**Kick-off: mini sumo robot kit**

A rental firm wants a self-driving mini sumo robot that it can hire out to schools and events. Its technicians build the robots from our kit, and pupils then run them all day, ram them into each other and push them off the ring. We plan 300 kits a year as a middle-priced product.

The class rules allow 100 x 100 mm in plan and 500 g, with height free. The ring is 770 mm across and 25 mm high, with a white border 25 mm wide. Use is indoors.

The robot must:
- find an opponent ahead or to either side, and turn on the spot towards it
- reach 0.6 m/s and push with 2 N on a clean ring
- see the border by itself and stay on the ring at 0.6 m/s
- take head-on collisions at its top speed, and falls off the ring onto either wheel
- come to no harm when a pupil holds a driven wheel for ten seconds.

The firm's chargers are for 11.1 V lithium packs with a four-pole JST XH balance plug. A charge must last 0.4 h at an average of 8 W. Packs should be charged inside the robot, and changed between bouts without tools.

The lesson programs are written for the Arduino Nano, so we use that module, and it must be replaceable without soldering. One switch has to take the battery off the motors, even with a USB cable plugged in.

Worn parts must be replaceable in the firm's workshop, which has hand tools, a soldering iron and a heat gun.

We are a small machining shop with three-axis mills. Any tooling has to pay for itself within the first year, and one person packs the kits.

The designer's answer:

**Two wheels and a third foot**

The robot has to get under an opponent, so the front edge must touch the ring all the time. Four wheels would hold the body level and leave the edge hovering by whatever the tolerances add up to. A caster behind the edge has the same fault. I use two driven wheels on one rear axle and let the blade's edge be the third support. The two wheels turning against each other also turn the robot on the spot.

The price is grip. I estimate the centre of mass about 30 mm ahead of the axle, and the edge is 81 mm ahead, so the wheels carry 1 - 30/81 = 63 %. At an estimated 320 g that is 2.0 N, and a push of 2 N needs a friction coefficient of 1.0, and more to overcome the blade's drag. Silicone tyres should give that on a clean ring, but it has to be measured.

For 2 N, each wheel needs 1 N x 16.9 mm = 0.017 N m. A 75:1 N20 gearmotor is rated at 0.03 N m and 400 rpm at 6 V, which is 0.7 m/s. Half the reduction would double the speed but leave 0.015 N m, too little. At full duty on 11.1 V this motor reaches about 400 x 11.1/6 = 740 rpm, or 1.3 m/s, so I take that as the collision speed; a freshly charged pack adds 14 %.

**Gear heads inside the wheels**

A wheel 20 wide outside the gear head would fit the width, but the motor is 26 long with its tabs, so only 4 mm would remain between the two motors for leads and a clamp. It would also load the shaft badly. Take a fall of 25 mm on one wheel, with 1 mm of give in the tyre: 2 x 0.32 x 9.81 x 25/1 = about 160 N. With the tread's middle 10 mm outside the bush, a 3 mm shaft sees 160 x 10/2.65 = 600 MPa.

So the hub has a recess 11 deep and the gear head sits in it. The tread's middle now lies over the output bush. The hub's bore takes hold of the shaft 1.9 mm further out, just past the start of the flat, and the stress there is 160 x 1.9/2.0 = 150 MPa. The motors' tabs end 26 mm apart.

The hub is turned from 6061-T6, and an M4 set screw bears on the shaft's flat. The tyre is silicone, pressed in a simple two-part mould that suits 600 tyres a year. Its bore is 1 mm under the hub, and this stretch carries the torque. I estimate 0.065 N m for the loosest tyre, still to be tested. Stretched on, the tread grows from 33 to 33.8 and keeps 1.4 mm from the body.

Both motors lie end to end in a channel. An M3 screw through the rear wall pinches each can against the divider in front, and one aluminium strip holds both down. The cans lie in troughs, and the square gear heads stop on the ends of the troughs' banks. That sets the track, and an inward blow goes from hub to bush to gear head to chassis.

At 0.15 N m a pinch screw, whose head doesn't seat and so costs no friction, gives about 350 N, 9 mm above the channel's floor. On 20 mm of divider, 4 thick, that is 350 x 9 x 6/(20 x 16) = 59 MPa. At 2 thick it would be 236 MPa, at the limit of 6061-T6, so only the upper part of the divider is 2. The rear wall is 3 thick around the screws, which gives them six turns of thread.

**A body that can be rammed**

A folded sheet body needs inserts for every thread and bends at the front. A printed one wears at the threads, and at under half aluminium's density it gives away weight that the tyres need. I mill the chassis from one block of 6061-T6 in four set-ups, with the ramp cut on an angle plate. The bays' inside corners have a radius of 3.5 mm so that a stout cutter can reach down.

The ramp rises at 25 degrees. The blade is hard 301 strip, 0.5 thick, laser-cut and then ground. Screw heads can't be sunk in 0.5 mm and would give an opponent something to hook, so the blade is bonded with toughened epoxy in a rebate of its own thickness. A robot stopped from 1.3 m/s in 1 ms sees 0.32 x 1.3/0.001 = 420 N. The rebate's shoulder takes this, not the glue: the blade's back lands on it with 76 x 0.2 = 15 mm², which is 28 MPa, or 32 on a full pack, against about 240.

**Eyes, battery and board**

Three infrared sensors look ahead, left and right, each on a seat 10.5 above the underside. Their tops are then level with the front wall at 23.8, and the main board stands 10 mm above that. The board's rear screws also hold the side sensors, whose bays are 0.5 longer than they are and keep them from turning.

Two reflectance sensors look down behind the blade. They sit in seats in the underside, screws included, so nothing hangs below to catch the ring's rim.

The pack is 11.1 V, 450 mAh: 5.0 Wh against 8 x 0.4 = 3.2 Wh. It stands on edge behind the middle sensor, on foam tape, and a sponge presses it rearward against the divider. Its ends are 1.5 mm from the hubs, which leaves no room for a milled wall there, so two low end stops ahead of the wheels locate it. It has 2.5 mm to swell into. A rubber guard under the board keeps the solder pins off it. Alone, the low stops wouldn't shield its ends, and a pouch that a spinning hub rubs through can catch fire. So a sheet of glass-epoxy, 0.4 thick, is bonded to each stop and stands between pack and wheel. The sheets leave 57 - 2 x 0.4 = 56.2 for the longest pack, which is 56, and clear hubs and tyres by 0.5; a hub knocked inward meets its bush after 0.3. Falls with that pack in have still to show that its end doesn't push a sheet onto the hub.

The slide switch bears only 0.5 A, while the supply peaks at 3.4 A, so the switch works a transistor that takes the pack off both motor bridges and the 5 V converter. A diode keeps USB power out of the converter. The Nano plugs into two 15-pin strips. The opponent and edge sensors have keyed plugs under the board, with 25 mm of slack to lift it. Motor leads come up through a notch in the divider and run behind the pack and round its ends to the corner terminals.

**Building and mending it**

Motors go in first, then pinch screws, strip, edge sensors, blade, the pack's shields, opponent sensors, pack and board. Hubs follow, then set screws, then tyres, since a tyre covers its set screw. The battery plug is joined last. A motor can be changed with the board in place, because the board ends ahead of the channel.

**Against the memo**

- Plan size: met, 98 x 98 mm of 100 x 100 with the tyres stretched on.
- Mass: met, about 320 g by estimate. The 180 g left over is a weakness, because a full-weight opponent has more grip and the body has no seat for ballast.
- Sight ahead and to both sides, turning on the spot: provided for; detection is to be tested.
- Speed: met with an opponent in front, 1.3 m/s unloaded at 11.1 V against 0.6. Otherwise missed: the duty limit below leaves 0.7 x 0.4 x 11.1/6 = 0.52 m/s. The duty must be 41 % on a full pack and rise as the pack's voltage falls, so the Nano has to read that voltage.
- Push of 2 N: to be tested. The motors' rated torque gives 3.6 N, so grip decides. If it falls short, the body needs a seat for ballast near the axle.
- Staying on the ring: to be tested. The edge sensors sit 23 mm behind the blade's edge, so the blade has nearly crossed the border when they see it. At 0.6 m/s and a friction coefficient of 1 it stops in 0.6²/(2 x 0.63 x 9.81) = 29 mm, and in somewhat more because braking takes weight off the wheels. The centre of mass is 54 mm from the rim when the sensors see the border, so it should stay inside. At 1.3 m/s it would go over, so with no opponent in front the duty is held at 40 %, which is 0.7 x 0.4 x 12.6/6 = 0.59 m/s on a full pack. Nothing sees the border behind the robot, so reversing is held to the same duty and to 0.2 s at a time, or 0.12 m. Both limits go into a motor library that we supply for the lesson programs.
- Collisions and falls: to be tested. The shoulder has ample margin, and so has the shaft when the tread lands flat. A fall on the tread's outer edge acts 7 mm outside the start of the shaft's flat: 160 x 7/2.0 = 560 MPa, which the bought shaft and the gear teeth have yet to prove. Mild steel bears only about 250, so a hardened shaft must be specified. The blade's cut-outs leave 56 mm of its width where it leaves the chassis, 10 mm behind the edge: 420 x sin 26° x 10 x 6/(56 x 0.5²) = 790 MPa, or 900 on a full pack, too near hard 301's yield of about 960. They must shrink.
- Held wheel: to be tested. The bridges limit at 1.6 A, so the motor takes 6 x 1.6 = 9.6 W. Ten seconds of that could heat a 2 g rotor by about 100 K. So after 3 s of unchanged drive the motor library drops the duty to a quarter, or 2.8 V. With a winding of 6/1.6 = 3.75 ohms the rotor then takes 3 x 9.6 + 7 x 2.8²/3.75 = 43 J instead of 96, which is about 45 K, and the 0.13 x 2.8/6 = 0.06 N m left at stall still covers the push. Each change of drive starts the 3 s afresh, so a program that keeps changing it can still put up to 96 J into the rotor, and the test must include such a program. The library must therefore add up the heat across changes. A loose tyre may also slip on its hub, since it holds 0.065 N m against 0.13 at stall, so the hub's groove needs a knurl or the tyre a tighter bore.
- Running time: met by calculation, with 64 % of the pack used.
- Charging in place: met; the balance plug draws out over the right sensor.
- Changing packs without tools: missed. The board covers the front of the pack, and four screws have to come out. This keeps the pack low and inside the class size, but before release the board must get fastenings that open by hand yet survive ramming, and enough slack in its leads to lift it off the pack, without letting them sag onto the tyres.
- Nano without soldering: met.
- Switch: met by the circuit, to be proved with USB connected.
- Workshop repair: met. The blade needs the heat gun and fresh epoxy, after the pack and the sensors have come out of the chassis. The heat can loosen the pack's shields too, so they are checked and, if need be, bonded afresh before a pack goes back in. How long 6 V motors last on this pack in all-day use has to be tested.
- Tooling and price: not costed. The tyre mould is the only mould. Its cost must be set against the first year's 600 tyres, and the kit priced with hubs turned outside if we have no lathe.
- Packing by one person: met, 300/50 = 6 kits a week, over an hour each in a single day.

Ground down to nothing, the blade's edge would cut skin. It therefore ends in a flat 0.2 high, whose corners are rounded with a fine stone. The flat's top stands 0.18 above the ring, so an opponent's edge that rides lower isn't lifted. Before release tests must show that the edge can't cut skin and that it still bites under an opponent. For transport a 98 mm length of PVC edge trim for 0.5 mm sheet lies in the box, and is pushed over the blade's free front.

The changes required before release are not in the model yet: the board still has its four screws, and its leads lack the extra slack; the edge trim is not among the pieces; the shields' edges, which must be rounded, are square; the blade's cut-outs have not shrunk; the motors' shafts are not specified as hardened; the hub's groove has no knurl and the tyre no tighter bore; and nothing yet lets the Nano read the pack's voltage.

design.py (build123d, millimetres) builds the pieces and their assembly, and ends with product, the parts list, where each made piece names the folder of its shop programs. Its other words: bodies: what moves as one, the first standing still; joins: how the copies of a body hold; joints: a tree, each at 0 in the pose drawn; couples: gears, screws, belts and cables; rolls: how it runs on the floor; cables: drawn only; order: each copy with the way it comes from, and how far; show: about six seconds of the product at work; along: threaded on before the wire is fixed; in_place: wound, tied or threaded where it sits; yearly: how many are made in a year; spec: the ratings, loads, sizes and flows of such a product; drives: what moves each axis; unit: two parts of one bought reducer or screw. Part 1 of 2:

FILE: design.py
"""Two-wheeled mini sumo robot with a milled wedge chassis.

Pieces are placed in the chassis's frame: x along the axle to the robot's right, y forward, z up from the underside,
the origin under the middle of the axle. POSE then leans the whole onto its tyres and the blade's edge.
"""
import math

from build123d import *


# ---- threads and screws (ISO 7045 pan heads, ISO 4026 set screw)
M2, M2_PITCH = 2, 0.4
M3, M3_PITCH, M3_CLEAR = 3, 0.5, 3.4
M4, M4_PITCH, M4_CLEAR = 4, 0.7, 4.2
SMALL_SCREW, SHORT_SCREW, LONG_SCREW, THROUGH_SCREW, SET_SCREW = 4, 6, 20, 30, 5  # lengths
PAN_HEADS = {M2: (4, 1.6), M3: (5.6, 2.4)}  # diameter, height
TAPPED, DRILLED = 7.5, 10  # depth of thread and of hole in the chassis
# Pinch screws take 0.15 N m and the clamp screw 0.2; they, the set screws and the M2 screws go in with medium thread lock

# ---- chassis
WIDTH, TAIL_W = 98, 54
AXLE_Z = 10.5
BLOCK_Y, TOP_Z = 18.3, 23.8  # back and top of the wide front block
WAIST_R = 5.5  # where the tail meets the block
CORNER_R = 3.5  # inside corners of the bays
RAMP, RAMP_TOE_Y, KNEE_Y, LEAN = 25, 73, 60, 12.5
NOSE_Y = 72.4  # the ramp ends on a land, not in a feather edge
BLADE_T = 0.5  # the blade lies in a rebate of its own thickness, whose shoulder squares it and takes the blows
KNEE_Z = (RAMP_TOE_Y - KNEE_Y) * math.tan(math.radians(RAMP)) + BLADE_T / math.cos(math.radians(RAMP))
BROW_Y = KNEE_Y - (TOP_Z - KNEE_Z) * math.tan(math.radians(LEAN))
SEAT_Z, BAY, BAY_Y = 10.5, 30.5, 19.8  # the sensors' seats: height, length, back of the side ones
WALL_Y = BAY_Y + BAY  # back of the front wall
WING_X, SEAT_X, MID_SEAT_Y = 33, 39, 38  # inner ends of the rear walls and the side seats, back of the middle seat
DECK_Z = 6  # floor between the seats
FLOOR_Z, BATTERY_BAY_W, BATTERY_BAY_Y = 2, 57, 26.5  # the pack has 2.5 to swell into
STOP_Y = 23  # up to here the side seats reach in to the bay, as end stops that keep the pack off the wheels
WALL_HOLE_Y, WALL_HOLE_X = 53.4, (18.4, 35.5)
POCKET_X, POCKET_Y, POCKET_W = 40.5, 61.7, 11  # the edge sensors' pockets: centre of the round end
SLOT_W, SLOT_Y = 5.4, 44  # way of their leads
NEST_W, NEST_Y, NEST_Z, NEST_R = 8.2, 49.4, 2.7, 2.75  # their seats in the underside: width, back, depth, corners
CHANNEL_Y0, CHANNEL_Y1, CHANNEL_WALL, CHANNEL_Z = -6.5, 5, 2, 25
TAIL_Y, DIVIDER_Y = CHANNEL_Y0 - CHANNEL_WALL, CHANNEL_Y1 + CHANNEL_WALL
NOTCH_W, NOTCH_Z, NOTCH_CHAMFER, BOSS_Z = 14, 10, 3.5, 7
PINCH_X, SPARE_X, PINCH_Z = 22.8, 14.8, 13.5
PINCH_WALL, LEDGE_Z = 3, 16  # under the strip the rear wall is a screw's diameter thick
BED_Y0 = TAIL_Y + PINCH_WALL
BED_Y = (BED_Y0 + CHANNEL_Y1) / 2
FOOT_Y, FOOT_Z = DIVIDER_Y + CHANNEL_WALL, 16  # the divider is twice as thick where the pinch screws press the motors on it
TROUGH_W, BED_Z = 7.6, 5.6  # the round can lies in a trough, and the square gear head stops on the ends of its banks
HORN_Z = 2.5  # underside of the horns, which carry the beds on into the hubs

# ---- clamp strip and blade
STRIP_L, STRIP_W, STRIP_T = 50, 11.2, 4
STRIP_Y = (CHANNEL_Y0 + CHANNEL_Y1) / 2
RELIEF_D, RELIEF_DEPTH = 9, 0.5  # on the strip's underside
BLADE_W, BLADE_OUT, BEVEL = 21, 9.5, 22  # BLADE_OUT: the edge, down the ramp from its toe
HEEL = 0.2  # the back is bevelled too, down to a land that butts on the shoulder
LIP = 0.2  # the edge ends in a flat of this height, whose corners are stoned round
BLADE_HOLE_X, BLADE_HOLE_D = 41.2, 5
TEE_X, TEE_L, TEE_W, TEE_STEM_X = 30, 10.4, 6.2, 27.6  # T-shaped cut-outs
KEY_W, KEY_D = 4.8, 5.8  # width of the tees' stems and of the middle slot, and the bore in that slot
# The blade is bonded over the whole rebate with toughened epoxy, and comes off with a heat gun

# ---- gearmotor: N20 size, gear head 12 x 10, 3 mm D shaft
MOTOR_H, MOTOR_W, MOTOR_X = 12, 10, 39  # MOTOR_X: front face of the gear head
HEAD_L, CAN_L, CAP_L, TAB_L, TAB_X = 9, 14, 1.2, 1.8, 4.2
PLATE_T, MID_PLATE_Z = 0.8, -5.6
SHAFT_D, SHAFT_PLAY, SHAFT_L, SHAFT_FLAT = 3, 0.03, 9.5, 1
BUSH_D, BUSH_L = 4, 0.7
RATIO, GEAR_CENTRES, PINION_R, WHEEL_R, GEAR_PIN_D = 75, 3, 0.76, 2.2, 0.8
GEAR_PINS = [(GEAR_CENTRES * math.cos(a), GEAR_CENTRES * math.sin(a)) for a in (0, -math.pi / 3)]
ROTOR_D, AIR_GAP, SPINDLE_D = 7.6, 0.25, 1
CHANNEL_FLOOR_Z = AXLE_Z - MOTOR_H / 2
STRIP_Z = AXLE_Z + MOTOR_H / 2
HORN_X = MOTOR_X - HEAD_L
HORN = [(TAIL_W / 2, TAIL_Y), (HORN_X, BED_Y0), (HORN_X, CHANNEL_Y1), (TAIL_W / 2, CHANNEL_Y1 + HORN_X - TAIL_W / 2)]

# ---- wheel
TYRE_D, TYRE_W, TYRE_EDGE_R = 33, 19, 0.8
HUB_D, HUB_W, HUB_X, HUB_CHAMFER = 26, 20, 29, 0.4
WAIST_D, WAIST_FROM, WAIST_TO = 25, 2, 17.5  # groove that keys the tyre
STRETCH = 1  # the tyre's bore is so much under the hub
RECESS_D, RECESS_DEPTH = 22.5, 11  # room for the gear head
FACE_HOLES, FACE_PCD, FACE_HOLE_D, FACE_HOLE_DEPTH, FACE_HOLE_MOUTH = 6, 15.6, 4, 2.5, 4.8
SET_SCREW_Z, SET_CLEAR_DEPTH, SET_OVERRUN = 15, 4, 3.5
WHEEL_ANGLE = 70  # of the set screw, from ahead upward

# ---- sensors and battery
EYE_L, EYE_D, EYE_H, EYE_CUT = 30, 20, 13.3, 7  # opponent sensor's case
EYE_PITCH, EYE_INSET, EYE_HOLE_D = 24.5, 3.2, 3.2
WINDOW_L, WINDOW_H, WINDOW_T, WINDOW_SEAM = 18.6, 10.6, 1, 0.2
SIDE_EYE_Y, MID_EYE_Y = BAY_Y + BAY / 2, 54.9
EDGE_W, EDGE_L, EDGE_T, EDGE_Y = 7.6, 12.7, 0.8, 52.2  # edge sensor's board and its back edge
EDGE_HOLE_D, EDGE_HOLE_Y, EDGE_PAD_Y = 2.2, 2, 11.3  # from the back edge
OPTIC, OPTIC_Y = (3.6, 2.9, 1.7), 6.7  # its face lies 0.2 inside the underside and 4.8 over the ring
EDGE_Z = NEST_Z - EDGE_T
SLEEVE_T, SLEEVE_Y, SLEEVE_BEND_Y = 0.3, 6, 8.6  # wall, back end, and where it rises with the leads
BATTERY_L, BATTERY_T, BATTERY_H, BATTERY_R = 55, 14, 28, 3.2  # packs up to 56 x 15.5 x 28.8 go in
LINER_L, LINER_T = 52, 1  # foam tape under and behind the pack
SHIELD_T, SHIELD_L, SHIELD_H, SHIELD_Y = 0.4, 11.5, 27, 10  # hard sheets between the pack's ends and the wheels, bonded to the end stops; SHIELD_Y: back edge
BATTERY_Y, BATTERY_Z = FOOT_Y + LINER_T + BATTERY_T / 2, FLOOR_Z + LINER_T
PAD, PAD_FREE = (12, 11.5, 16), 15  # foam on the middle sensor's back, as it sits and its free thickness: it presses the pack on the divider with about 9 N
GUARD_L, GUARD_W, GUARD_T, GUARD_Y = 48, 7.6, 2, -14.8  # rubber under the board, thicker than the pins over the pack are long
XH_PLUG, XH_PITCH, XH_AT = (5.7, 12.3, 7.5), 2.5, (25, 37)  # JST XH balance plug
XT_W, XT_H, XT_PITCH, XT_AT = 10.2, 5.2, 5, (33.5, 35.2)  # XT30 battery connector, where its halves meet
XT_SHELL, XT_GRIP, XT_NOSE, XT_WALL, XT_PIN = 9.5, 7, 5.5, 0.7, 2

# ---- main board; places on it are counted from its middle
BOARD_D, BOARD_T, BOARD_Y, BOARD_HOLE_D = 38, 1.6, 37.6, 3.2
BOARD_WAIST, BOARD_WAIST_FROM, BOARD_WAIST_TO = 86, -6, 12.6
POST_H, POST_AF, POST_STUD = 10, 4.7, 6
POST_X = WIDTH / 2 - EYE_INSET
POST_Y = (SIDE_EYE_Y - EYE_PITCH / 2, WALL_HOLE_Y)
BOARD_Z = TOP_Z + POST_H
BOARD_HOLES = [(s * POST_X, y - BOARD_Y) for y in POST_Y for s in (-1, 1)]
BOARD_CORNERS = [(WIDTH / 2, -BOARD_D / 2, 3.2), (WIDTH / 2, BOARD_WAIST_FROM, 2), (BOARD_WAIST / 2, BOARD_WAIST_FROM, 2),
                 (BOARD_WAIST / 2, BOARD_WAIST_TO, 2), (WIDTH / 2, BOARD_WAIST_TO, 3.1), (WIDTH / 2, BOARD_D / 2, 3.2)]  # x, y, radius
PITCH = 2.54
FIELD_AT, FIELD_ROWS = (-40.3, 16.4), 8  # ground hole of the front row; 5 V and signal follow inward
PIN, PIN_HOLE, TERMINAL_HOLE = 0.64, 1, 1.3  # square pins and their holes
LEAD_L = BOARD_T + 1.2  # all leads are cut to this after soldering
MOTOR_TERMINAL = dict(pitch=3.5, depth=6.4, height=8.8, wire_z=2.6)
BATTERY_TERMINAL = dict(pitch=5, depth=7.4, height=10.4, wire_z=3.2)
MOTOR_TERMINALS_AT, BATTERY_TERMINAL_AT = [(-38.3, -13.2), (38.3, -13.2)], (-10.5, -14.5)
DIP, DIP_AT, DIP_ROWS = (8.6, 9.8, 6), (24.4, 2.8), 7.62
SLIDE, SLIDE_WINDOW, SLIDE_AT = (7.4, 2.8, 3.6), (4, 1.7), (0.5, -15)
BUTTON, KEY, BUTTON_AT = (3.5, 6, 3.5), (1.5, 3, 1), (39.5, -2.1)
LID_T = 0.2  # the switches' steel lids
MODULE, MODULE_AT, MODULE_PINS, MODULE_ROWS = (43.2, 17.8, 1.6), (-11.8, 7.3), 15, 15.24  # Arduino Nano
SOCKET_H, HEADER_H, PIN_L = 8.5, 2.5, 6
CHIP_X, RESET_X, LAMP_X, ICSP_X, USB_X = 5.7, -2.9, -7.7, -19.05, 18.4  # along the module, from its middle
USB = (9.2, 7.7, 3.9)  # USB 2.0 mini B socket
MODULE_Z = BOARD_T + SOCKET_H + HEADER_H
GH_SOCKET, GH_PLUG, GH_PITCH, GH_DEPTH = (7, 4.05, 4.25), (5, 5.7, 2.4), 1.25, 3  # JST GH, 3 poles, for the sensors; how deep the plug goes in
GH_MOUTH_Y, GH_STEP, GH_Z = 7.75, 8.5, -1.9  # the row of sockets under the board, and the height of their contacts
WIRE_D, WIRE_BEND = 1, 3.1  # the sensors' wires, and their tightest bend

SIDES = (-1, 1)
DOWN = (Align.CENTER, Align.CENTER, Align.MAX)
UP = (Align.CENTER, Align.CENTER, Align.MIN)
RAMP_PLANE = Plane((0, RAMP_TOE_Y, 0), x_dir=(1, 0, 0), z_dir=(0, math.sin(math.radians(RAMP)), math.cos(math.radians(RAMP))))
SENSOR_HOLES = [(s * POST_X, SIDE_EYE_Y + e * EYE_PITCH / 2) for s in SIDES for e in SIDES] + [(s * EYE_PITCH / 2, MID_EYE_Y - EYE_INSET) for s in SIDES]
WALL_HOLES = [(s * x, WALL_HOLE_Y) for s in SIDES for x in (*WALL_HOLE_X, POST_X)]
PINCH_HOLES = [s * x for s in SIDES for x in (SPARE_X, PINCH_X)]
EDGE_HOLES = [(s * POCKET_X, EDGE_Y + EDGE_HOLE_Y) for s in SIDES]
SHOULDER = [RAMP_PLANE.from_local_coords((0, BLADE_OUT - BLADE_W, z)) for z in (BLADE_T, 0)]  # its top and its root


def corners_at(sketch, *points):
    """The sketch's corners at these places."""
    return [v for v in sketch.vertices() if any(math.dist((v.X, v.Y), p) < 1e-3 for p in points)]


def both(*points):
    """The points and their mirror images across the middle."""
    return [(s * x, y) for x, y in points for s in SIDES]


# ================================================================ made pieces
def make_chassis():
    half, tail, far = WIDTH / 2, TAIL_W / 2, WIDTH
    with BuildPart() as chassis:
        with BuildSketch() as plan:  # the T
            Polygon((tail, TAIL_Y), (tail, BLOCK_Y), (half, BLOCK_Y), (half, NOSE_Y), (-half, NOSE_Y), (-half, BLOCK_Y), (-tail, BLOCK_Y), (-tail, TAIL_Y), align=None)
            fillet(corners_at(plan, *both((tail, BLOCK_Y))), WAIST_R)
        extrude(amount=CHANNEL_Z)
        with BuildSketch(Plane.YZ):  # top of the block, leaning face, and ramp with the blade's rebate
            Polygon((DIVIDER_Y, TOP_Z), (BROW_Y, TOP_Z), (KNEE_Y, KNEE_Z), *[(p.Y, p.Z) for p in SHOULDER], (RAMP_TOE_Y, 0), (RAMP_TOE_Y, far), (DIVIDER_Y, far), align=None)
        extrude(amount=far, both=True, mode=Mode.SUBTRACT)
        with BuildSketch(Plane.XY.offset(SEAT_Z)):  # the three sensor seats
            with Locations((0, SIDE_EYE_Y)):
                Rectangle(far, BAY)
            with Locations((0, FOOT_Y)):
                Rectangle(BAY, far, align=(Align.CENTER, Align.MIN))
                Rectangle(2 * WING_X, BAY_Y - FOOT_Y, align=(Align.CENTER, Align.MIN))
        extrude(amount=far, mode=Mode.SUBTRACT)
        with BuildSketch(Plane.XY.offset(DECK_Z)) as deck:  # room for the cables
            inner, outer = POCKET_X - SLOT_W / 2, POCKET_X + SLOT_W / 2
            right = [(SEAT_X, STOP_Y), (SEAT_X, SLOT_Y), (outer, SLOT_Y), (outer, POCKET_Y), (inner, POCKET_Y), (inner, WALL_Y), (BAY / 2, WALL_Y), (BAY / 2, MID_SEAT_Y)]
            Polygon(*right, *[(-x, y) for x, y in reversed(right)], align=None)
            fillet(corners_at(deck, *both((SEAT_X, STOP_Y), (outer, SLOT_Y), (BAY / 2, WALL_Y))), CORNER_R)
        extrude(amount=far, mode=Mode.SUBTRACT)
        with BuildSketch(Plane.XY.offset(FLOOR_Z)) as bay:  # battery bay
            with Locations((0, FOOT_Y)):
                Rectangle(BATTERY_BAY_W, BATTERY_BAY_Y - FOOT_Y, align=(Align.CENTER, Align.MIN))
                Rectangle(far, BLOCK_Y - FOOT_Y, align=(Align.CENTER, Align.MIN))
            fillet(corners_at(bay, *both((BATTERY_BAY_W / 2, BATTERY_BAY_Y))), CORNER_R)
        extrude(amount=far, mode=Mode.SUBTRACT)
        with Locations((0, DIVIDER_Y, FOOT_Z)):  # top of the divider's foot
            Box(far, FOOT_Y - DIVIDER_Y, far, align=(Align.CENTER, Align.MIN, Align.MIN), mode=Mode.SUBTRACT)
        with BuildSketch(Plane.XY.offset(HORN_Z)) as horns:
            Polygon(*HORN, (tail, BLOCK_Y), (0, BLOCK_Y), (0, TAIL_Y), align=None)
            fillet(corners_at(horns, HORN[-1]), WAIST_R)
            split(bisect_by=Plane.XZ.offset(-FOOT_Y))
            mirror(about=Plane.YZ)
        extrude(amount=BED_Z - HORN_Z)
        with BuildSketch():  # edge sensor pockets, open to the front
            with Locations(*both((POCKET_X, POCKET_Y))):
                Circle(POCKET_W / 2)
                Rectangle(POCKET_W, far, align=(Align.CENTER, Align.MIN))
        extrude(amount=far, mode=Mode.SUBTRACT)
        with BuildSketch() as nests:  # the edge sensors' seats
            with Locations(*both((POCKET_X, NEST_Y))):
                Rectangle(NEST_W, POCKET_Y - NEST_Y, align=(Align.CENTER, Align.MIN))
            fillet(nests.vertices().group_by(Axis.Y)[0], NEST_R)
        extrude(amount=NEST_Z, mode=Mode.SUBTRACT)
        with BuildSketch(Plane.YZ):  # motor channel
            Polygon((BED_Y0, BOSS_Z), (CHANNEL_Y1, BOSS_Z), (CHANNEL_Y1, far), (CHANNEL_Y0, far), (CHANNEL_Y0, LEDGE_Z), (BED_Y0, LEDGE_Z), align=None)
        extrude(amount=far, both=True, mode=Mode.SUBTRACT)
        for z, y, width in ((BED_Z, BED_Y, CHANNEL_Y1 - BED_Y0), (CHANNEL_FLOOR_Z, 0, TROUGH_W)):  # beds and troughs, each side of the boss for the clamp screw
            with BuildSketch(Plane.XY.offset(z)):
                with Locations(*both((NOTCH_W / 2 + tail / 2, y))):
                    RectangleRounded(tail, width, CORNER_R)
            extrude(amount=far, mode=Mode.SUBTRACT)
        with BuildSketch(Plane.XZ.offset(-CHANNEL_Y1)):  # notch for the motor leads
            right = [(NOTCH_W / 2, NOTCH_Z), (NOTCH_W / 2, CHANNEL_Z - NOTCH_CHAMFER), (NOTCH_W / 2 + NOTCH_CHAMFER, CHANNEL_Z)]
            Polygon(*right, *[(-x, z) for x, z in reversed(right)], align=None)
        extrude(amount=CHANNEL_Y1 - FOOT_Y, mode=Mode.SUBTRACT)
        with Locations(*[(x, y, TOP_Z) for x, y in WALL_HOLES]):
            Cylinder(M3 / 2, TAPPED, align=DOWN, mode=Mode.SUBTRACT)
            Cylinder((M3 - M3_PITCH) / 2, DRILLED, align=DOWN, mode=Mode.SUBTRACT)
        with Locations(*SENSOR_HOLES, (0, STRIP_Y)):
            Cylinder(M3 / 2, SEAT_Z, align=UP, mode=Mode.SUBTRACT)
        with Locations(*EDGE_HOLES):
            Cylinder(M2 / 2, DECK_Z, align=UP, mode=Mode.SUBTRACT)
        with BuildSketch(Plane.XZ.offset(-TAIL_Y)):
            with Locations(*[(x, PINCH_Z) for x in PINCH_HOLES]):
                Circle(M3 / 2)
        extrude(amount=-PINCH_WALL, mode=Mode.SUBTRACT)
    return chassis.part


def make_clamp_strip():
    with BuildPart() as strip:
        with BuildSketch():
            Rectangle(STRIP_L, STRIP_W)
            Circle(M3_CLEAR / 2, mode=Mode.SUBTRACT)
        extrude(amount=STRIP_T)
        Cylinder(RELIEF_D / 2, RELIEF_DEPTH, align=UP, mode=Mode.SUBTRACT)
    return strip.part


def blade_outline():
    """The blade in the flat, about its middle, with the edge toward +y."""
    with BuildSketch() as tee:
        Circle(TEE_L / 2)
        Rectangle(TEE_W, TEE_L, mode=Mode.INTERSECT)
    with BuildSketch() as key:
        Circle(TEE_L / 2)
        Rectangle(TEE_L, KEY_W, mode=Mode.INTERSECT)
    with BuildSketch() as flat:
        Rectangle(WIDTH, BLADE_W)
        with Locations(*both((BLADE_HOLE_X, 0))):
            Circle(BLADE_HOLE_D / 2, mode=Mode.SUBTRACT)
        with Locations(*both((TEE_X, 0))):
            add(tee.sketch, mode=Mode.SUBTRACT)
        with Locations(*both((TEE_STEM_X, 0)), (0, 0)):
            add(key.sketch, mode=Mode.SUBTRACT)
        Circle(KEY_D / 2, mode=Mode.SUBTRACT)
    return flat.sketch


def make_blade():
    with BuildPart() as blade:
        extrude(blade_outline(), amount=BLADE_T)
        with BuildSketch(Plane.YZ):  # ground bevels
            for s, land in zip(SIDES, (HEEL, LIP)):
                run = (BLADE_T - land) / math.tan(math.radians(BEVEL))
                Polygon(*[(s * BLADE_W / 2, land), (s * BLADE_W / 2, BLADE_T), (s * (BLADE_W / 2 - run), BLADE_T)][::s], align=None)
        extrude(amount=WIDTH, both=True, mode=Mode.SUBTRACT)
    return blade.part


def make_hub():
    r, c, bore = HUB_D / 2, HUB_CHAMFER, SHAFT_D / 2
    with BuildPart() as hub:
        with BuildSketch(Plane.XZ):
            Polygon((RECESS_D / 2 + c, 0), (r - c, 0), (r, c), (r, WAIST_FROM), (WAIST_D / 2, WAIST_FROM), (WAIST_D / 2, WAIST_TO), (r, WAIST_TO), (r, HUB_W - c), (r - c, HUB_W),
                    (bore + c, HUB_W), (bore, HUB_W - c), (bore, RECESS_DEPTH + c), (bore + c, RECESS_DEPTH), (RECESS_D / 2, RECESS_DEPTH), (RECESS_D / 2, c), align=None)
        revolve(axis=Axis.Z)
        with Locations((0, 0, HUB_W)):
            with PolarLocations(FACE_PCD / 2, FACE_HOLES, start_angle=180 / FACE_HOLES):
                CounterSinkHole(FACE_HOLE_D / 2, FACE_HOLE_MOUTH / 2, FACE_HOLE_DEPTH, 90)
        with Locations(Plane((WAIST_D / 2, 0, SET_SCREW_Z), z_dir=(1, 0, 0))):  # for the set screw
            Cylinder(M4_CLEAR / 2, SET_CLEAR_DEPTH, align=DOWN, mode=Mode.SUBTRACT)
            Cylinder(M4 / 2, WAIST_D / 2, align=DOWN, mode=Mode.SUBTRACT)
            Cylinder((M4 - M4_PITCH) / 2, WAIST_D / 2 + SET_OVERRUN, align=DOWN, mode=Mode.SUBTRACT)
    return hub.part


def make_tyre():
    bore, band, tread = (HUB_D - STRETCH) / 2, (WAIST_D - STRETCH) / 2, TYRE_D / 2
    with BuildPart() as tyre:
        with BuildSketch(Plane.XZ) as section:
            Polygon((bore, 0), (tread, 0), (tread, TYRE_W), (bore, TYRE_W), (bore, WAIST_TO), (band, WAIST_TO), (band, WAIST_FROM), (bore, WAIST_FROM), align=None)
            fillet(corners_at(section, (tread, 0), (tread, TYRE_W)), TYRE_EDGE_R)
        revolve(axis=Axis.Z)
    return tyre.part


def board_outline():
    with BuildSketch() as outline:
        Polygon(*[(x, y) for x, y, _ in BOARD_CORNERS], *[(-x, y) for x, y, _ in reversed(BOARD_CORNERS)], align=None)
        for x, y, radius in BOARD_CORNERS:
            fillet(corners_at(outline, *both((x, y))), radius)
    return outline.sketch


def field_hole(row, column):
    return FIELD_AT[0] + column * PITCH, FIELD_AT[1] - row * PITCH


def grid(at, across, along, columns, rows):
    return [(at[0] + (i - (columns - 1) / 2) * across, at[1] + (j - (rows - 1) / 2) * along) for j in range(rows) for i in range(columns)]


MODULE_HOLES = grid(MODULE_AT, PITCH, MODULE_ROWS, MODULE_PINS, 2)
DIP_HOLES = grid(DIP_AT, PITCH, DIP_ROWS, 3, 2)
SLIDE_HOLES = grid(SLIDE_AT, PITCH, 0, 3, 1)
MOTOR_POLES = [p for at in MOTOR_TERMINALS_AT for p in grid(at, MOTOR_TERMINAL["pitch"], 0, 2, 1)]
BATTERY_POLES = grid(BATTERY_TERMINAL_AT, BATTERY_TERMINAL["pitch"], 0, 2, 1)
SENSOR_SOCKETS = grid((0, GH_MOUTH_Y), GH_STEP, 0, 5, 1)  # left edge; left, middle and right opponent; right edge


def make_main_board():
    with BuildPart() as board:
        extrude(board_outline(), amount=BOARD_T)
        with BuildSketch():
            with Locations(*BOARD_HOLES):
                Circle(BOARD_HOLE_D / 2)
            with Locations(*MODULE_HOLES, *DIP_HOLES, *SLIDE_HOLES, *[field_hole(r, c) for r in range(FIELD_ROWS) for c in range(3)]):
                Circle(PIN_HOLE / 2)
            with Locations(*MOTOR_POLES, *BATTERY_POLES):
                Circle(TERMINAL_HOLE / 2)
        extrude(amount=BOARD_T, mode=Mode.SUBTRACT)
    return board.part


def guard_outline():
    """The pin guard about its middle, with a window for the terminal's pins and one for the switch's."""
    with BuildSketch() as flat:
        RectangleRounded(GUARD_L, GUARD_W, 1)
        for (x, y), span, width in ((BATTERY_TERMINAL_AT, BATTERY_TERMINAL["pitch"], 3), (SLIDE_AT, 2 * PITCH, 2.5)):
            with Locations((x, y - GUARD_Y)):
                SlotCenterToCenter(span, width, mode=Mode.SUBTRACT)
    return flat.sketch


def make_pin_guard():
    with BuildPart() as guard:
        extrude(guard_outline(), amount=GUARD_T)
    return guard.part


# ================================================================ bought: fasteners
def pan_screw(length, d=M3):
    """ISO 7045, with its cross recess."""
    r, h, k = PAN_HEADS[d][0] / 2, PAN_HEADS[d][1], d / M3
    tip = 0.35 * k
    with BuildPart() as screw:
        with BuildSketch(Plane.XZ):
            with BuildLine():
                Polyline((0, h), (0, -length), (d / 2 - tip, -length), (d / 2, tip - length), (d / 2, 0), (r, 0), (r, 1.1 * k))
                ThreePointArc((r, 1.1 * k), (r - tip, 1.9 * k), (1.6 * k, h))
                Line((1.6 * k, h), (0, h))
            make_face()
        revolve(axis=Axis.Z)
        for plane in (Plane.XZ, Plane.YZ):
            with BuildSketch(plane):
                Polygon((-d / 2, h), (-0.4 * k, 0.7 * k), (0.4 * k, 0.7 * k), (d / 2, h), align=None)
            extrude(amount=tip, both=True, mode=Mode.SUBTRACT)
    return screw.part


def make_small_screw():
    return pan_screw(SMALL_SCREW, M2)


def make_short_screw():
    return pan_screw(SHORT_SCREW)


def make_long_screw():
    return pan_screw(LONG_SCREW)


def make_through_screw():
    return pan_screw(THROUGH_SCREW)


def make_set_screw():
    with BuildPart() as screw:
        Cylinder(M4 / 2, SET_SCREW, align=DOWN)
        chamfer(screw.edges().sort_by(Axis.Z)[0], 0.45)
        with BuildSketch():
            RegularPolygon(1, 6, major_radius=False)
        extrude(amount=-2, mode=Mode.SUBTRACT)
    return screw.part


def make_standoff():
    with BuildPart() as post:
        with BuildSketch():
            RegularPolygon(POST_AF / 2, 6, major_radius=False)
        extrude(amount=POST_H)
        Cylinder(M3 / 2, POST_STUD, align=DOWN)
        with Locations((0, 0, POST_H)):
            Cylinder(M3 / 2, POST_STUD, align=DOWN, mode=Mode.SUBTRACT)
    return post.part


def make_spacer():
    with BuildPart() as post:
        with BuildSketch():
            RegularPolygon(POST_AF / 2, 6, major_radius=False)
            Circle(BOARD_HOLE_D / 2, mode=Mode.SUBTRACT)
        extrude(amount=POST_H)
    return post.part


# ================================================================ bought: gearmotor, shaft along +z from the front plate
CAN_END, CAP_END = -HEAD_L - CAN_L, -HEAD_L - CAN_L - CAP_L
GEAR_LEVELS = [(-8, -7.2), (-7, -5.9), (-4.8, -3.6), (-3.3, -1.1)]  # the four spur stages, drawn without teeth
SPINDLE_BORE = SPINDLE_D + 0.06


def can_section():
    with BuildSketch() as section:
        Circle(MOTOR_H / 2)
        Rectangle(MOTOR_H, MOTOR_W, mode=Mode.INTERSECT)
    return section.sketch


def round_bar(radius, z0, z1, at=(0, 0)):
    with BuildPart() as bar:
        with Locations((*at, z0)):
            Cylinder(radius, z1 - z0, align=UP)
    return bar.part


def make_motor_stator():
    """The drawn can with its two magnets and front bush."""
    with BuildPart() as can:
        with BuildSketch(Plane.XY.offset(CAN_END)):
            add(can_section())
            Circle(SPINDLE_BORE / 2, mode=Mode.SUBTRACT)
        extrude(amount=CAN_L)
        add(round_bar(ROTOR_D / 2 + AIR_GAP, CAN_END, -HEAD_L - 1), mode=Mode.SUBTRACT)
    return can.part


def make_motor_end_cap():
    with BuildPart() as cap:
        with BuildSketch(Plane.XY.offset(CAP_END)):
            add(can_section())
        extrude(amount=CAP_L)
        add(round_bar(2.5, CAP_END - 1, CAP_END))
        add(round_bar(SPINDLE_BORE / 2, CAP_END - 1, CAN_END), mode=Mode.SUBTRACT)
    return cap.part


def make_motor_tab():
    with BuildPart() as tab:
        Box(0.3, 1.6, TAB_L, align=DOWN)
        with Locations((0, 0, 0.7 - TAB_L)):
            Cylinder(0.35, 1, rotation=(0, 90, 0), mode=Mode.SUBTRACT)
    return tab.part


def make_motor_rotor():
    """Three-pole armature with commutator, spindle and pinion."""
    with BuildPart() as rotor:
        with BuildSketch(Plane.XY.offset(CAN_END + 4.5)):
            Circle(ROTOR_D / 2)
            with PolarLocations(ROTOR_D / 2, 3):
                Rectangle(3, 1, mode=Mode.SUBTRACT)
        extrude(amount=7)
        add(round_bar(2.2, CAN_END + 3.3, -HEAD_L - 1.2))  # windings
        add(round_bar(1.1, CAN_END + 0.2, CAN_END + 3.3))  # commutator
        add(round_bar(SPINDLE_D / 2, CAP_END - 0.8, GEAR_LEVELS[0][0]))
        add(round_bar(PINION_R, *GEAR_LEVELS[0]))
    return rotor.part


def make_gearbox_frame():
    """Three brass plates on two posts, with the output bush."""
    with BuildPart() as frame:
        for z, thick in ((-HEAD_L, PLATE_T), (MID_PLATE_Z, 0.5), (-PLATE_T, PLATE_T)):
            with BuildSketch(Plane.XY.offset(z)):
                RectangleRounded(MOTOR_H, MOTOR_W, 0.6)
            extrude(amount=thick)
        for s in SIDES:
            add(round_bar(0.9, -HEAD_L, 0, (s * 4.8, s * 3.8)))
            add(round_bar(0.8, -PLATE_T, 0, (s * 4.5, 0)), mode=Mode.SUBTRACT)  # M1.6 holes, unused
        add(round_bar(BUSH_D / 2, 0, BUSH_L))
        add(round_bar(SHAFT_D / 2 + SHAFT_PLAY / 2, -PLATE_T, BUSH_L), mode=Mode.SUBTRACT)
        add(round_bar(SPINDLE_BORE / 2, -HEAD_L, 0), mode=Mode.SUBTRACT)
        for pin in GEAR_PINS:
            add(round_bar(GEAR_PIN_D / 2, -HEAD_L, 0, pin), mode=Mode.SUBTRACT)
        add(round_bar(PINION_R + 0.15, MID_PLATE_Z, GEAR_LEVELS[2][0], GEAR_PINS[1]), mode=Mode.SUBTRACT)
    return frame.part


def make_gearbox_wheels():
    """Three compound wheels on two pins."""
    with BuildPart() as train:
        for pin in GEAR_PINS:
            add(round_bar(GEAR_PIN_D / 2, -HEAD_L, 0, pin))
        for k in range(3):
            add(round_bar(WHEEL_R, *GEAR_LEVELS[k], GEAR_PINS[k % 2]))
            add(round_bar(PINION_R, GEAR_LEVELS[k][1], GEAR_LEVELS[k + 1][1], GEAR_PINS[k % 2]))
    return train.part


def make_output_shaft():
    with BuildPart() as shaft:
        add(round_bar((SHAFT_D - SHAFT_PLAY) / 2, GEAR_LEVELS[3][1], SHAFT_L))
        chamfer(shaft.edges().sort_by(Axis.Z)[-1], 0.3)
        with Locations((SHAFT_FLAT, 0, BUSH_L + 0.5)):
            Box(SHAFT_D, SHAFT_D, SHAFT_L, align=(Align.MIN, Align.CENTER, Align.MIN), mode=Mode.SUBTRACT)
        add(round_bar(WHEEL_R, *GEAR_LEVELS[3]))
        add(round_bar(SPINDLE_D / 2, GEAR_LEVELS[1][0], GEAR_LEVELS[3][0]))
    return shaft.part


# ================================================================ bought: sensors and battery
def make_opponent_sensor():
    """The case, from the middle of its face; it looks along +y, and its leads leave at the cut corner."""
    h = EYE_L / 2
    with BuildPart() as case:
        with BuildSketch() as plan:
            Polygon((-h, 0), (-h, -EYE_D), (h - EYE_CUT, -EYE_D), (h, EYE_CUT - EYE_D), (h, 0), align=None)
            fillet(plan.vertices(), 0.8)
            with Locations(*both((EYE_PITCH / 2, -EYE_INSET))):
                Circle(EYE_HOLE_D / 2, mode=Mode.SUBTRACT)
        extrude(amount=EYE_H / 2, both=True)
        fillet([edge for face in case.faces().filter_by(Plane.XY) for edge in face.outer_wire().edges()], 0.4)
        for more, depth in ((0, WINDOW_T), (2 * WINDOW_SEAM, WINDOW_T / 2)):  # the window's seat, and the seam round it
            Box(WINDOW_L + more, depth, WINDOW_H + more, align=(Align.CENTER, Align.MAX, Align.CENTER), mode=Mode.SUBTRACT)
    return case.part


def make_sensor_window():
    """Infrared filter with the lenses of emitter and receiver."""
    with BuildPart() as window:
        with Locations((0, -WINDOW_T, 0)):
            Box(WINDOW_L, WINDOW_T - 0.3, WINDOW_H, align=(Align.CENTER, Align.MIN, Align.CENTER))
        with Locations(Plane.XZ.offset(0.3)):
            with Locations(*both((WINDOW_L / 4 - 0.2, 0))):
                Cone(3, 4.1, 0.25, align=DOWN)
    return window.part


def make_edge_sensor():
    """Reflectance board, from the middle of its back edge; the leads are soldered flat on its pads: OUT, VIN and GND from -x to +x."""
    with BuildPart() as board:
        Box(EDGE_W, EDGE_L, EDGE_T, align=(Align.CENTER, Align.MIN, Align.MIN))
        with Locations((0, EDGE_HOLE_Y)):
            Hole(EDGE_HOLE_D / 2)
        with Locations(*grid((0, EDGE_PAD_Y), PITCH, 0, 3, 1)):
            Hole(PIN_HOLE / 2)
    return board.part


def make_edge_sensor_optic():
    with BuildPart() as optic:
        Box(*OPTIC, align=DOWN)
        with Locations(*[(x, y, -OPTIC[2]) for x, y in both((0.85, 0))]):  # emitter and receiver
            Box(1, 1.8, 0.2, align=UP, mode=Mode.SUBTRACT)
    return optic.part


def make_edge_sensor_sleeve():
    """Heat-shrink over the board's front and the leads' solder joints, with a notch for the optic."""
    def section(wall):
        top, rise = EDGE_T + WIRE_D + wall, SLEEVE_BEND_Y - SLEEVE_Y
        return [(SLEEVE_Y, -wall), (EDGE_L, -wall), (EDGE_L, EDGE_T + wall), (EDGE_L - WIRE_D, top), (SLEEVE_BEND_Y, top), (SLEEVE_Y, top + rise)]

    with BuildPart() as sleeve:
        with BuildSketch(Plane.YZ):
            Polygon(*section(SLEEVE_T), align=None)
        extrude(amount=EDGE_W / 2 + SLEEVE_T, both=True)
        with BuildSketch(Plane.YZ):  # room for the leads
            Polygon(*section(0), align=None)
        extrude(amount=EDGE_W / 2 - SLEEVE_T, both=True, mode=Mode.SUBTRACT)
        Box(EDGE_W, EDGE_L, EDGE_T, align=(Align.CENTER, Align.MIN, Align.MIN), mode=Mode.SUBTRACT)
        with Locations((0, OPTIC_Y)):
            Box(OPTIC[0] + 1, OPTIC[1] + 1, OPTIC[2], align=DOWN, mode=Mode.SUBTRACT)
    return sleeve.part


def make_sensor_socket():
    """JST GH, side entry: it hangs under z = 0 with its mouth toward -y. The latch's slot keys it."""
    with BuildPart() as socket:
        Box(*GH_SOCKET, align=(Align.CENTER, Align.MIN, Align.MAX))
        with Locations((0, 0, GH_Z)):
            Box(GH_PLUG[0] + 0.1, GH_DEPTH, GH_PLUG[2] + 0.1, align=(Align.CENTER, Align.MIN, Align.CENTER), mode=Mode.SUBTRACT)
            Box(2.6, GH_DEPTH, GH_PLUG[2] / 2 + 0.7, align=(Align.CENTER, Align.MIN, Align.MAX), mode=Mode.SUBTRACT)
            with Locations(*grid((0, GH_DEPTH), GH_PITCH, 0, 3, 1)):
                Box(0.3, 2, 0.6, align=(Align.CENTER, Align.MAX, Align.CENTER))
    return socket.part


def make_sensor_plug():
    """From the middle of its nose."""
    with BuildPart() as plug:
        Box(*GH_PLUG, align=(Align.CENTER, Align.MAX, Align.CENTER))
        with Locations((0, 0, -GH_PLUG[2] / 2)):  # latch and its grip
            Box(2.4, GH_PLUG[1], 0.6, align=(Align.CENTER, Align.MAX, Align.MAX))
            with Locations((0, -GH_PLUG[1])):
                Box(2.4, 1.5, 1.4, align=(Align.CENTER, Align.MIN, Align.MAX))
        with Locations(*grid((0, 0), GH_PITCH, 0, 3, 1)):
            Box(0.26, 2.2, 0.6, align=(Align.CENTER, Align.MAX, Align.CENTER), mode=Mode.SUBTRACT)  # the contacts grip the pins
            with Locations((0, -GH_PLUG[1])):
                Box(WIRE_D + 0.05, 2, 1.4, align=(Align.CENTER, Align.MIN, Align.CENTER), mode=Mode.SUBTRACT)
    return plug.part


def make_battery():
    with BuildPart() as pack:
        Box(BATTERY_L, BATTERY_T, BATTERY_H, align=UP)
        fillet(pack.edges(), BATTERY_R)
    return pack.part


def make_bay_liner():
    """It lies on the bay's floor and runs up the divider's foot, with a gap at the notch."""
    with BuildPart() as liner:
        Box(LINER_L, LINER_T + BATTERY_T, LINER_T, align=(Align.CENTER, Align.MIN, Align.MIN))
        Box(LINER_L, LINER_T, FOOT_Z - FLOOR_Z, align=(Align.CENTER, Align.MIN, Align.MIN))
        with Locations((0, 0, NOTCH_Z - FLOOR_Z)):
            Box(NOTCH_W, LINER_T, FOOT_Z, align=(Align.CENTER, Align.MIN, Align.MIN), mode=Mode.SUBTRACT)
    return liner.part


def make_end_shield():
    with BuildPart() as shield:
        Box(SHIELD_T, SHIELD_L, SHIELD_H, align=(Align.CENTER, Align.MIN, Align.MIN))
    return shield.part


def make_battery_pad():
    with BuildPart() as pad:
        Box(*PAD, align=(Align.CENTER, Align.MAX, Align.MIN))
    return pad.part


def xt_section(inset):
    """The XT30's outline, whose bevelled side keys it."""
    with BuildSketch() as section:
        Rectangle(XT_W - 2 * inset, XT_H - 2 * inset)
        chamfer(section.vertices().group_by(Axis.X)[-1], 1.4 - inset / 2)
    return section.sketch


def make_battery_plug():
    """The pack's half, with the sleeved contacts; its nose points to -y."""
    with BuildPart() as plug:
        for inset, length in ((0, -XT_GRIP), (XT_WALL + 0.05, XT_NOSE)):
            with BuildSketch(Plane.XZ):
                add(xt_section(inset))
            extrude(amount=length)
        with BuildSketch(Plane.XZ):
            with Locations(*both((XT_PITCH / 2, 0))):
                Circle(XT_PIN / 2 - 0.02)  # the contacts grip the pins
        extrude(amount=XT_NOSE, mode=Mode.SUBTRACT)
    return plug.part


def make_battery_socket():
    """The robot's half, with the pins; its mouth points to +y."""
    with BuildPart() as socket:
        with BuildSketch(Plane.XZ):
            add(xt_section(0))
        extrude(amount=XT_SHELL)
        with BuildSketch(Plane.XZ):
            add(xt_section(XT_WALL))
        extrude(amount=XT_NOSE, mode=Mode.SUBTRACT)
        with BuildSketch(Plane.XZ.offset(XT_NOSE)):
            with Locations(*both((XT_PITCH / 2, 0))):
                Circle(XT_PIN / 2)
        extrude(amount=1 - XT_NOSE)
    return socket.part


def make_balance_plug():
    with BuildPart() as plug:
        Box(*XH_PLUG, align=UP)
        with Locations(*[(x, y, XH_PLUG[2]) for x, y in grid((0, 0), 0, XH_PITCH, 1, 4)]):
            Box(2.4, 1.8, 3, align=DOWN, mode=Mode.SUBTRACT)
        with Locations(*[(-XH_PLUG[0] / 2, y) for _, y in grid((0, 0), 0, 3 * XH_PITCH, 1, 2)]):  # keys
            Box(1.4, 0.8, 5, align=UP)
    return plug.part


# ================================================================ bought: the large parts on the main board, standing on z = 0
def cage_size(pitch):
    return 0.7 * pitch, 0.7 * pitch, 0.8 * pitch


def terminal_body(pitch, depth, height, wire_z):
    """Two-pole screw terminal; the wires come in from -y."""
    d, (w, _, h) = depth / 2, cage_size(pitch)
    with BuildPart() as body:
        with BuildSketch(Plane.YZ):
            Polygon((-d, 0), (d, 0), (d, 0.5 * height), (0.65 * d, height), (-0.65 * d, height), (-d, 0.6 * height), align=None)
        extrude(amount=pitch + 0.2, both=True)
        with Locations(*both((pitch / 2, 0))):
            Cylinder(TERMINAL_HOLE / 2 - 0.1, height, mode=Mode.SUBTRACT)
            with Locations((0, w / 2, wire_z)):
                Box(w, depth, h, align=(Align.CENTER, Align.MAX, Align.CENTER), mode=Mode.SUBTRACT)
            with Locations((0, 0, wire_z + h / 2)):
                Cylinder(0.37 * pitch, height, align=UP, mode=Mode.SUBTRACT)
        with Locations((pitch + 0.2, 0.75 * d, 0.2 * height), (pitch + 0.2, -0.55 * d, 0.75 * height)):  # grooves that link terminals in a row
            Box(0.5, 0.6, 0.4 * height, mode=Mode.SUBTRACT)
        if pitch > MOTOR_TERMINAL["pitch"]:  # the large one has a slit between its screws, and holes for a test probe
            with Locations((0, 0, height)):
                Box(0.4, d, 1, align=DOWN, mode=Mode.SUBTRACT)
            with Locations(*[(x, y, 0.8 * height) for x, y in both((pitch / 2, d))]):
                Box(0.8, 2.6, 1.6, mode=Mode.SUBTRACT)
    return body.part


def terminal_clamp(pitch, depth, height, wire_z):
    """One pole: pin, cage and slotted screw."""
    w, d, h = cage_size(pitch)
    with BuildPart() as clamp:
        with Locations((0, 0, wire_z)):
            Box(w, d, h)
            Box(w - 0.7, d, h - 1, mode=Mode.SUBTRACT)
        add(round_bar(0.35 * pitch - 0.05, wire_z + h / 2, height - 1.5))
        with Locations((0, 0, height - 1.5)):
            Box(0.5, pitch, 0.7, align=DOWN, mode=Mode.SUBTRACT)
        add(round_bar(TERMINAL_HOLE / 2 - 0.1, -LEAD_L, wire_z - h / 2))
    return clamp.part


def make_motor_terminal():
    return terminal_body(**MOTOR_TERMINAL)


def make_motor_terminal_clamp():
    return terminal_clamp(**MOTOR_TERMINAL)


def make_battery_terminal():
    return terminal_body(**BATTERY_TERMINAL)


def make_battery_terminal_clamp():
    return terminal_clamp(**BATTERY_TERMINAL)


def make_dip_switch():
    with BuildPart() as body:
        Box(*DIP, align=UP)
        with Locations(*[(x, y, DIP[2]) for x, y in grid((0, 0), PITCH, 0, 3, 1)]):
            Box(1.5, 4, 1, align=DOWN, mode=Mode.SUBTRACT)
        with Locations(*grid((0, 0), PITCH, DIP_ROWS, 3, 2)):
            Cylinder(0.4, LEAD_L, align=DOWN)
    return body.part


def make_dip_slider():
    with BuildPart() as slider:
        Box(1.4, 3.9, 0.4, align=UP)
        with Locations((0, -1.1)):
            Box(1.4, 1.6, 1.6, align=UP)
    return slider.part


def make_slide_switch():
    with BuildPart() as body:
        Box(*SLIDE, align=UP)
        with Locations((0, 0, SLIDE[2])):
            Box(*SLIDE_WINDOW, 0.6, align=DOWN, mode=Mode.SUBTRACT)
        with Locations(*grid((0, 0), PITCH, 0, 3, 1)):
            Cylinder(0.4, LEAD_L, align=DOWN)
    return body.part


def switch_lid(body, window):
    """A switch's steel lid, on z = 0, with its tabs down the ends."""
    long = body[0] > body[1]
    with BuildPart() as lid:
        Box(*body[:2], LID_T, align=UP)
        with Locations((0, 0, LID_T)):
            Box(*((body[0] + 2 * LID_T, body[1] / 2) if long else (body[0] / 2, body[1] + 2 * LID_T)), body[2] / 2, align=DOWN)
        Box(*body, align=DOWN, mode=Mode.SUBTRACT)
        Box(*window, LID_T, align=UP, mode=Mode.SUBTRACT)
    return lid.part


def make_slide_lid():
    return switch_lid(SLIDE, SLIDE_WINDOW)


def make_start_lid():
    return switch_lid(BUTTON, (KEY[0] + 0.2, KEY[1] + 0.2))


def make_slide_knob():
    with BuildPart() as knob:
        Box(1.7, 1.6, 3.2, align=UP)
        chamfer(knob.edges().group_by(Axis.Z)[-1], 0.2)
    return knob.part


def make_start_button():
    with BuildPart() as body:
        Box(*BUTTON, align=UP)
    return body.part


def make_start_key():
    with BuildPart() as key:
        with BuildSketch():
            RectangleRounded(*KEY[:2], 0.4)
        extrude(amount=KEY[2])
    return key.part


def make_module_socket():
    with BuildPart() as strip:
        Box(MODULE_PINS * PITCH, PITCH, SOCKET_H, align=UP)
        with Locations(*grid((0, 0), PITCH, 0, MODULE_PINS, 1)):
            Cylinder(0.4, LEAD_L, align=DOWN)
            with Locations((0, 0, SOCKET_H)):
                Box(PIN + 0.3, PIN - 0.04, PIN_L + 0.5, align=DOWN, mode=Mode.SUBTRACT)  # the contacts grip the pins
    return strip.part


# the module, from the middle of its board's underside
MODULE_ROW_PINS = grid((0, 0), PITCH, MODULE_ROWS, MODULE_PINS, 2)
ICSP_PINS = grid((ICSP_X, 0), PITCH, PITCH, 2, 3)


def make_module_board():
    with BuildPart() as board:
        with BuildSketch():
            Rectangle(*MODULE[:2])
            with Locations(*grid((0, 0), (MODULE_PINS + 1) * PITCH, MODULE_ROWS, 2, 2)):
                Circle(0.8, mode=Mode.SUBTRACT)
            with Locations(*MODULE_ROW_PINS, *ICSP_PINS):
                Circle(PIN_HOLE / 2, mode=Mode.SUBTRACT)
        extrude(amount=MODULE[2])
    return board.part


def make_module_chips():
    """All that is black: controller, USB bridge, regulator, reset key and the headers' strips."""
    with BuildPart() as chips:
        with BuildSketch() as strips:
            with Locations(*MODULE_ROW_PINS):
                Rectangle(PITCH, PITCH)
                Rectangle(PIN, PIN, mode=Mode.SUBTRACT)
            with Locations(*[p for s in SIDES for p in grid((0, s * MODULE_ROWS / 2), PITCH, PITCH, MODULE_PINS - 1, 2)]):
                Rectangle(0.6, 0.6, rotation=45, mode=Mode.SUBTRACT)
        extrude(amount=-HEADER_H)
        with Locations((CHIP_X, 0)):
            Box(10, 3.9, 1.6, align=DOWN)
        with Locations((-12, 0)):
            Box(3.5, 6.5, 1.6, align=DOWN)
        with BuildSketch(Plane.XY.offset(MODULE[2])):
            with Locations((ICSP_X, 0)):
                Rectangle(2 * PITCH, 3 * PITCH)
            with Locations(*ICSP_PINS):
                Rectangle(PIN, PIN, mode=Mode.SUBTRACT)
        extrude(amount=HEADER_H)
        with Locations((CHIP_X, 0, MODULE[2])):
            Box(7, 7, 1.2, rotation=(0, 0, 45), align=UP)  # TQFP 32
        with Locations((RESET_X, 0, MODULE[2])):
            Box(3, 4, 1.3, align=UP)
            with Locations((0, 0, 1.5)):
                Cylinder(0.9, 0.7, align=UP)
    return chips.part


def make_module_metalwork():
    """Pins with their solder, the controller's leads, the USB shell, the reset key's lid and the resonator."""
    top = MODULE[2]
    with BuildPart() as metal:
        with Locations(*[(x, y, top) for x, y in MODULE_ROW_PINS]):
            Box(PIN, PIN, top + HEADER_H + PIN_L, align=DOWN)
            Cone(0.85, 0.3, 1.1, align=UP)
        with Locations(*[(x, y, -1) for x, y in ICSP_PINS]):
            Box(PIN, PIN, 1 + top + HEADER_H + PIN_L, align=UP)
        with Locations((CHIP_X, 0, top)):
            with PolarLocations(4.05, 4, start_angle=45):
                with GridLocations(0, 0.8, 1, 8):
                    Box(1.1, 0.35, 0.6, align=UP)
        with Locations((RESET_X, 0, top + 1.3)):
            Box(3, 4, 0.2, align=UP)
        with Locations((0.2, -4.4, top)):
            Box(3.2, 1.3, 0.9, rotation=(0, 0, -45), align=UP)
        with Locations((USB_X, 0, top)):
            Box(*USB, align=UP)
            with Locations(*[(x, y, USB[2]) for x, y in grid((0.5, 0), 0, 3.6, 1, 2)]):  # lanced springs
                Box(4.5, 0.8, 0.3, align=DOWN, mode=Mode.SUBTRACT)
            with Locations((-3, 0, USB[2])):
                Box(1.2, 3.4, 0.3, align=DOWN, mode=Mode.SUBTRACT)
            with Locations(*grid((-0.2, 0), 5.5, USB[1] + 1, 2, 2)):  # solder tabs
                Box(1.6, 1, 0.4, align=UP)
            with Locations(*grid((-USB[0] / 2 - 0.6, 0), 0, 0.8, 1, 5)):  # its five leads
                Box(1.2, 0.4, 0.4, align=UP)
            with Locations((USB[0] / 2, 0, USB[2] / 2)):  # mouth and tongue
                Box(6, 6.9, 3.1, align=(Align.MAX, Align.CENTER, Align.CENTER), mode=Mode.SUBTRACT)
                with Locations((-1, 0, 0.3)):
                    Box(5, 4.8, 1, align=(Align.MAX, Align.CENTER, Align.CENTER))
    return metal.part


def make_module_lamps():
    with BuildPart() as lamps:
        with Locations(*[(x, y, MODULE[2]) for x, y in grid((LAMP_X, 0), 0, 3.2, 1, 4)]):
            Box(2, 1.25, 0.8, align=UP)
    return lamps.part

# ================================================================ the pose: nose down until the blade's edge meets the floor
EDGE = RAMP_PLANE.from_local_coords((0, BLADE_OUT, 0)) - Vector(0, 0, AXLE_Z)
NOSE_DOWN = math.degrees(math.asin(TYRE_D / 2 / EDGE.length) + math.atan2(EDGE.Z, EDGE.Y))
POSE = Pos(0, 0, TYRE_D / 2) * Rot(-NOSE_DOWN, 0, 0) * Pos(0, 0, -AXLE_Z)
WHEEL_WAY = (0, math.cos(math.radians(WHEEL_ANGLE)), math.sin(math.radians(WHEEL_ANGLE)))
WHEELS = [POSE * Plane((s * HUB_X, 0, AXLE_Z), x_dir=WHEEL_WAY, z_dir=(s, 0, 0)).location for s in SIDES]
MOTORS = [POSE * Plane((s * MOTOR_X, 0, AXLE_Z), x_dir=(0, 0, 1), z_dir=(s, 0, 0)).location for s in SIDES]
EYE_Z = SEAT_Z + EYE_H / 2
EYES = [Pos(-WIDTH / 2, SIDE_EYE_Y, EYE_Z) * Rot(0, 0, 90) * Rot(0, 180, 0), Pos(0, MID_EYE_Y, EYE_Z), Pos(WIDTH / 2, SIDE_EYE_Y, EYE_Z) * Rot(0, 0, -90)]
EDGES = [POSE * Pos(s * POCKET_X, EDGE_Y, EDGE_Z) for s in SIDES]
XT_Z = TOP_Z + XT_H / 2
BOARD_AT = POSE * Pos(0, BOARD_Y, BOARD_Z)
ON_BOARD = BOARD_AT * Pos(0, 0, BOARD_T)
MODULE_PLACE = BOARD_AT * Pos(*MODULE_AT, MODULE_Z)

if __name__ == "__main__":
    hub, tyre, set_screw = make_hub(), make_tyre(), make_set_screw()
    short_screw, long_screw, through_screw, standoff, spacer = make_short_screw(), make_long_screw(), make_through_screw(), make_standoff(), make_spacer()
    stator, end_cap, tab, rotor = make_motor_stator(), make_motor_end_cap(), make_motor_tab(), make_motor_rotor()
    gear_frame, gear_wheels, shaft = make_gearbox_frame(), make_gearbox_wheels(), make_output_shaft()
    eye, window, shield = make_opponent_sensor(), make_sensor_window(), make_end_shield()
    edge_board, optic, sleeve, small_screw = make_edge_sensor(), make_edge_sensor_optic(), make_edge_sensor_sleeve(), make_small_screw()
    motor_terminal, motor_clamp, battery_clamp = make_motor_terminal(), make_motor_terminal_clamp(), make_battery_terminal_clamp()
    socket, slider, sensor_socket, sensor_plug = make_module_socket(), make_dip_slider(), make_sensor_socket(), make_sensor_plug()
    assembly = Compound(children=[
        POSE * make_chassis(),  # Chassis-1
        POSE * Pos(0, STRIP_Y, STRIP_Z) * make_clamp_strip(),  # Clamp strip-1
        POSE * RAMP_PLANE.location * Pos(0, BLADE_OUT - BLADE_W / 2) * make_blade(),  # Blade-1
        *[place * stator for place in MOTORS],  # Motor stator
        *[place * end_cap for place in MOTORS],  # Motor end cap
        *[place * Pos(s * TAB_X, 0, CAP_END) * tab for place in MOTORS for s in SIDES],  # Motor tab
        *[place * rotor for place in MOTORS],  # Motor rotor
        *[place * gear_frame for place in MOTORS],  # Gearbox frame
        *[place * gear_wheels for place in MOTORS],  # Gearbox wheels
        *[place * Pos(0, 0, MOTOR_X - HUB_X) * shaft for place in WHEELS],  # Output shaft
        *[place * hub for place in WHEELS],  # Hub
        *[place * Pos(SHAFT_FLAT + SET_SCREW, 0, SET_SCREW_Z) * Rot(0, 90, 0) * set_screw for place in WHEELS],  # Set screw
        *[place * tyre for place in WHEELS],  # Tyre
        *[POSE * Pos(s * PINCH_X, -MOTOR_W / 2 - SHORT_SCREW, PINCH_Z) * Rot(90, 0, 0) * short_screw for s in SIDES],  # Pinch screw
        POSE * Pos(0, STRIP_Y, STRIP_Z + STRIP_T) * long_screw,  # Clamp screw-1
        *[POSE * place * eye for place in EYES],  # Opponent sensor
        *[POSE * place * window for place in EYES],  # Sensor window
        *[POSE * Pos(*at, TOP_Z) * long_screw for at in SENSOR_HOLES[-2:]],  # Sensor screw
        *[place * edge_board for place in EDGES],  # Edge sensor
        *[place * Pos(0, OPTIC_Y) * optic for place in EDGES],  # Edge sensor optic
        *[place * sleeve for place in EDGES],  # Edge sensor sleeve
        *[place * Pos(0, EDGE_HOLE_Y) * Rot(180, 0, 0) * small_screw for place in EDGES],  # Edge sensor screw
        POSE * Pos(0, FOOT_Y, FLOOR_Z) * make_bay_liner(),  # Bay liner-1
        *[POSE * Pos(s * (BATTERY_BAY_W - SHIELD_T) / 2, SHIELD_Y, FLOOR_Z) * shield for s in SIDES],  # End shield
        POSE * Pos(0, MID_EYE_Y - EYE_D, DECK_Z) * make_battery_pad(),  # Battery pad-1
        POSE * Pos(0, BATTERY_Y, BATTERY_Z) * make_battery(),  # Battery-1
        POSE * Pos(*XT_AT, XT_Z) * make_battery_plug(),  # Battery plug-1
        POSE * Pos(*XT_AT, XT_Z) * make_battery_socket(),  # Battery socket-1
        POSE * Pos(*XH_AT, DECK_Z) * make_balance_plug(),  # Balance plug-1
        *[POSE * Pos(s * POST_X, POST_Y[0], TOP_Z) * spacer for s in SIDES],  # Spacer
        *[POSE * Pos(s * POST_X, POST_Y[1], TOP_Z) * standoff for s in SIDES],  # Standoff
        BOARD_AT * make_main_board(),  # Main board-1
        BOARD_AT * Pos(0, GUARD_Y, -GUARD_T) * make_pin_guard(),  # Pin guard-1
        *[BOARD_AT * Pos(at) * sensor_socket for at in SENSOR_SOCKETS],  # Sensor socket
        *[BOARD_AT * Pos(x, y + GH_DEPTH, GH_Z) * sensor_plug for x, y in SENSOR_SOCKETS],  # Sensor plug
        *[ON_BOARD * Pos(at) * through_screw for at in BOARD_HOLES[:2]],  # Rear board screw
        *[ON_BOARD * Pos(at) * short_screw for at in BOARD_HOLES[2:]],  # Front board screw
        *[ON_BOARD * Pos(at) * motor_terminal for at in MOTOR_TERMINALS_AT],  # Motor terminal
        *[ON_BOARD * Pos(at) * motor_clamp for at in MOTOR_POLES],  # Motor terminal clamp
        ON_BOARD * Pos(BATTERY_TERMINAL_AT) * make_battery_terminal(),  # Battery terminal-1
        *[ON_BOARD * Pos(at) * battery_clamp for at in BATTERY_POLES],  # Battery terminal clamp
        ON_BOARD * Pos(DIP_AT) * make_dip_switch(),  # DIP switch-1
        *[ON_BOARD * Pos(*at, DIP[2] - 1) * slider for at in grid(DIP_AT, PITCH, 0, 3, 1)],  # DIP slider
        ON_BOARD * Pos(SLIDE_AT) * make_slide_switch(),  # Slide switch-1
        ON_BOARD * Pos(SLIDE_AT[0] - 1.1, SLIDE_AT[1], SLIDE[2] - 0.6) * make_slide_knob(),  # Slide knob-1
        ON_BOARD * Pos(*SLIDE_AT, SLIDE[2]) * make_slide_lid(),  # Slide lid-1
        ON_BOARD * Pos(BUTTON_AT) * make_start_button(),  # Start button-1
        ON_BOARD * Pos(*BUTTON_AT, BUTTON[2]) * make_start_lid(),  # Start lid-1
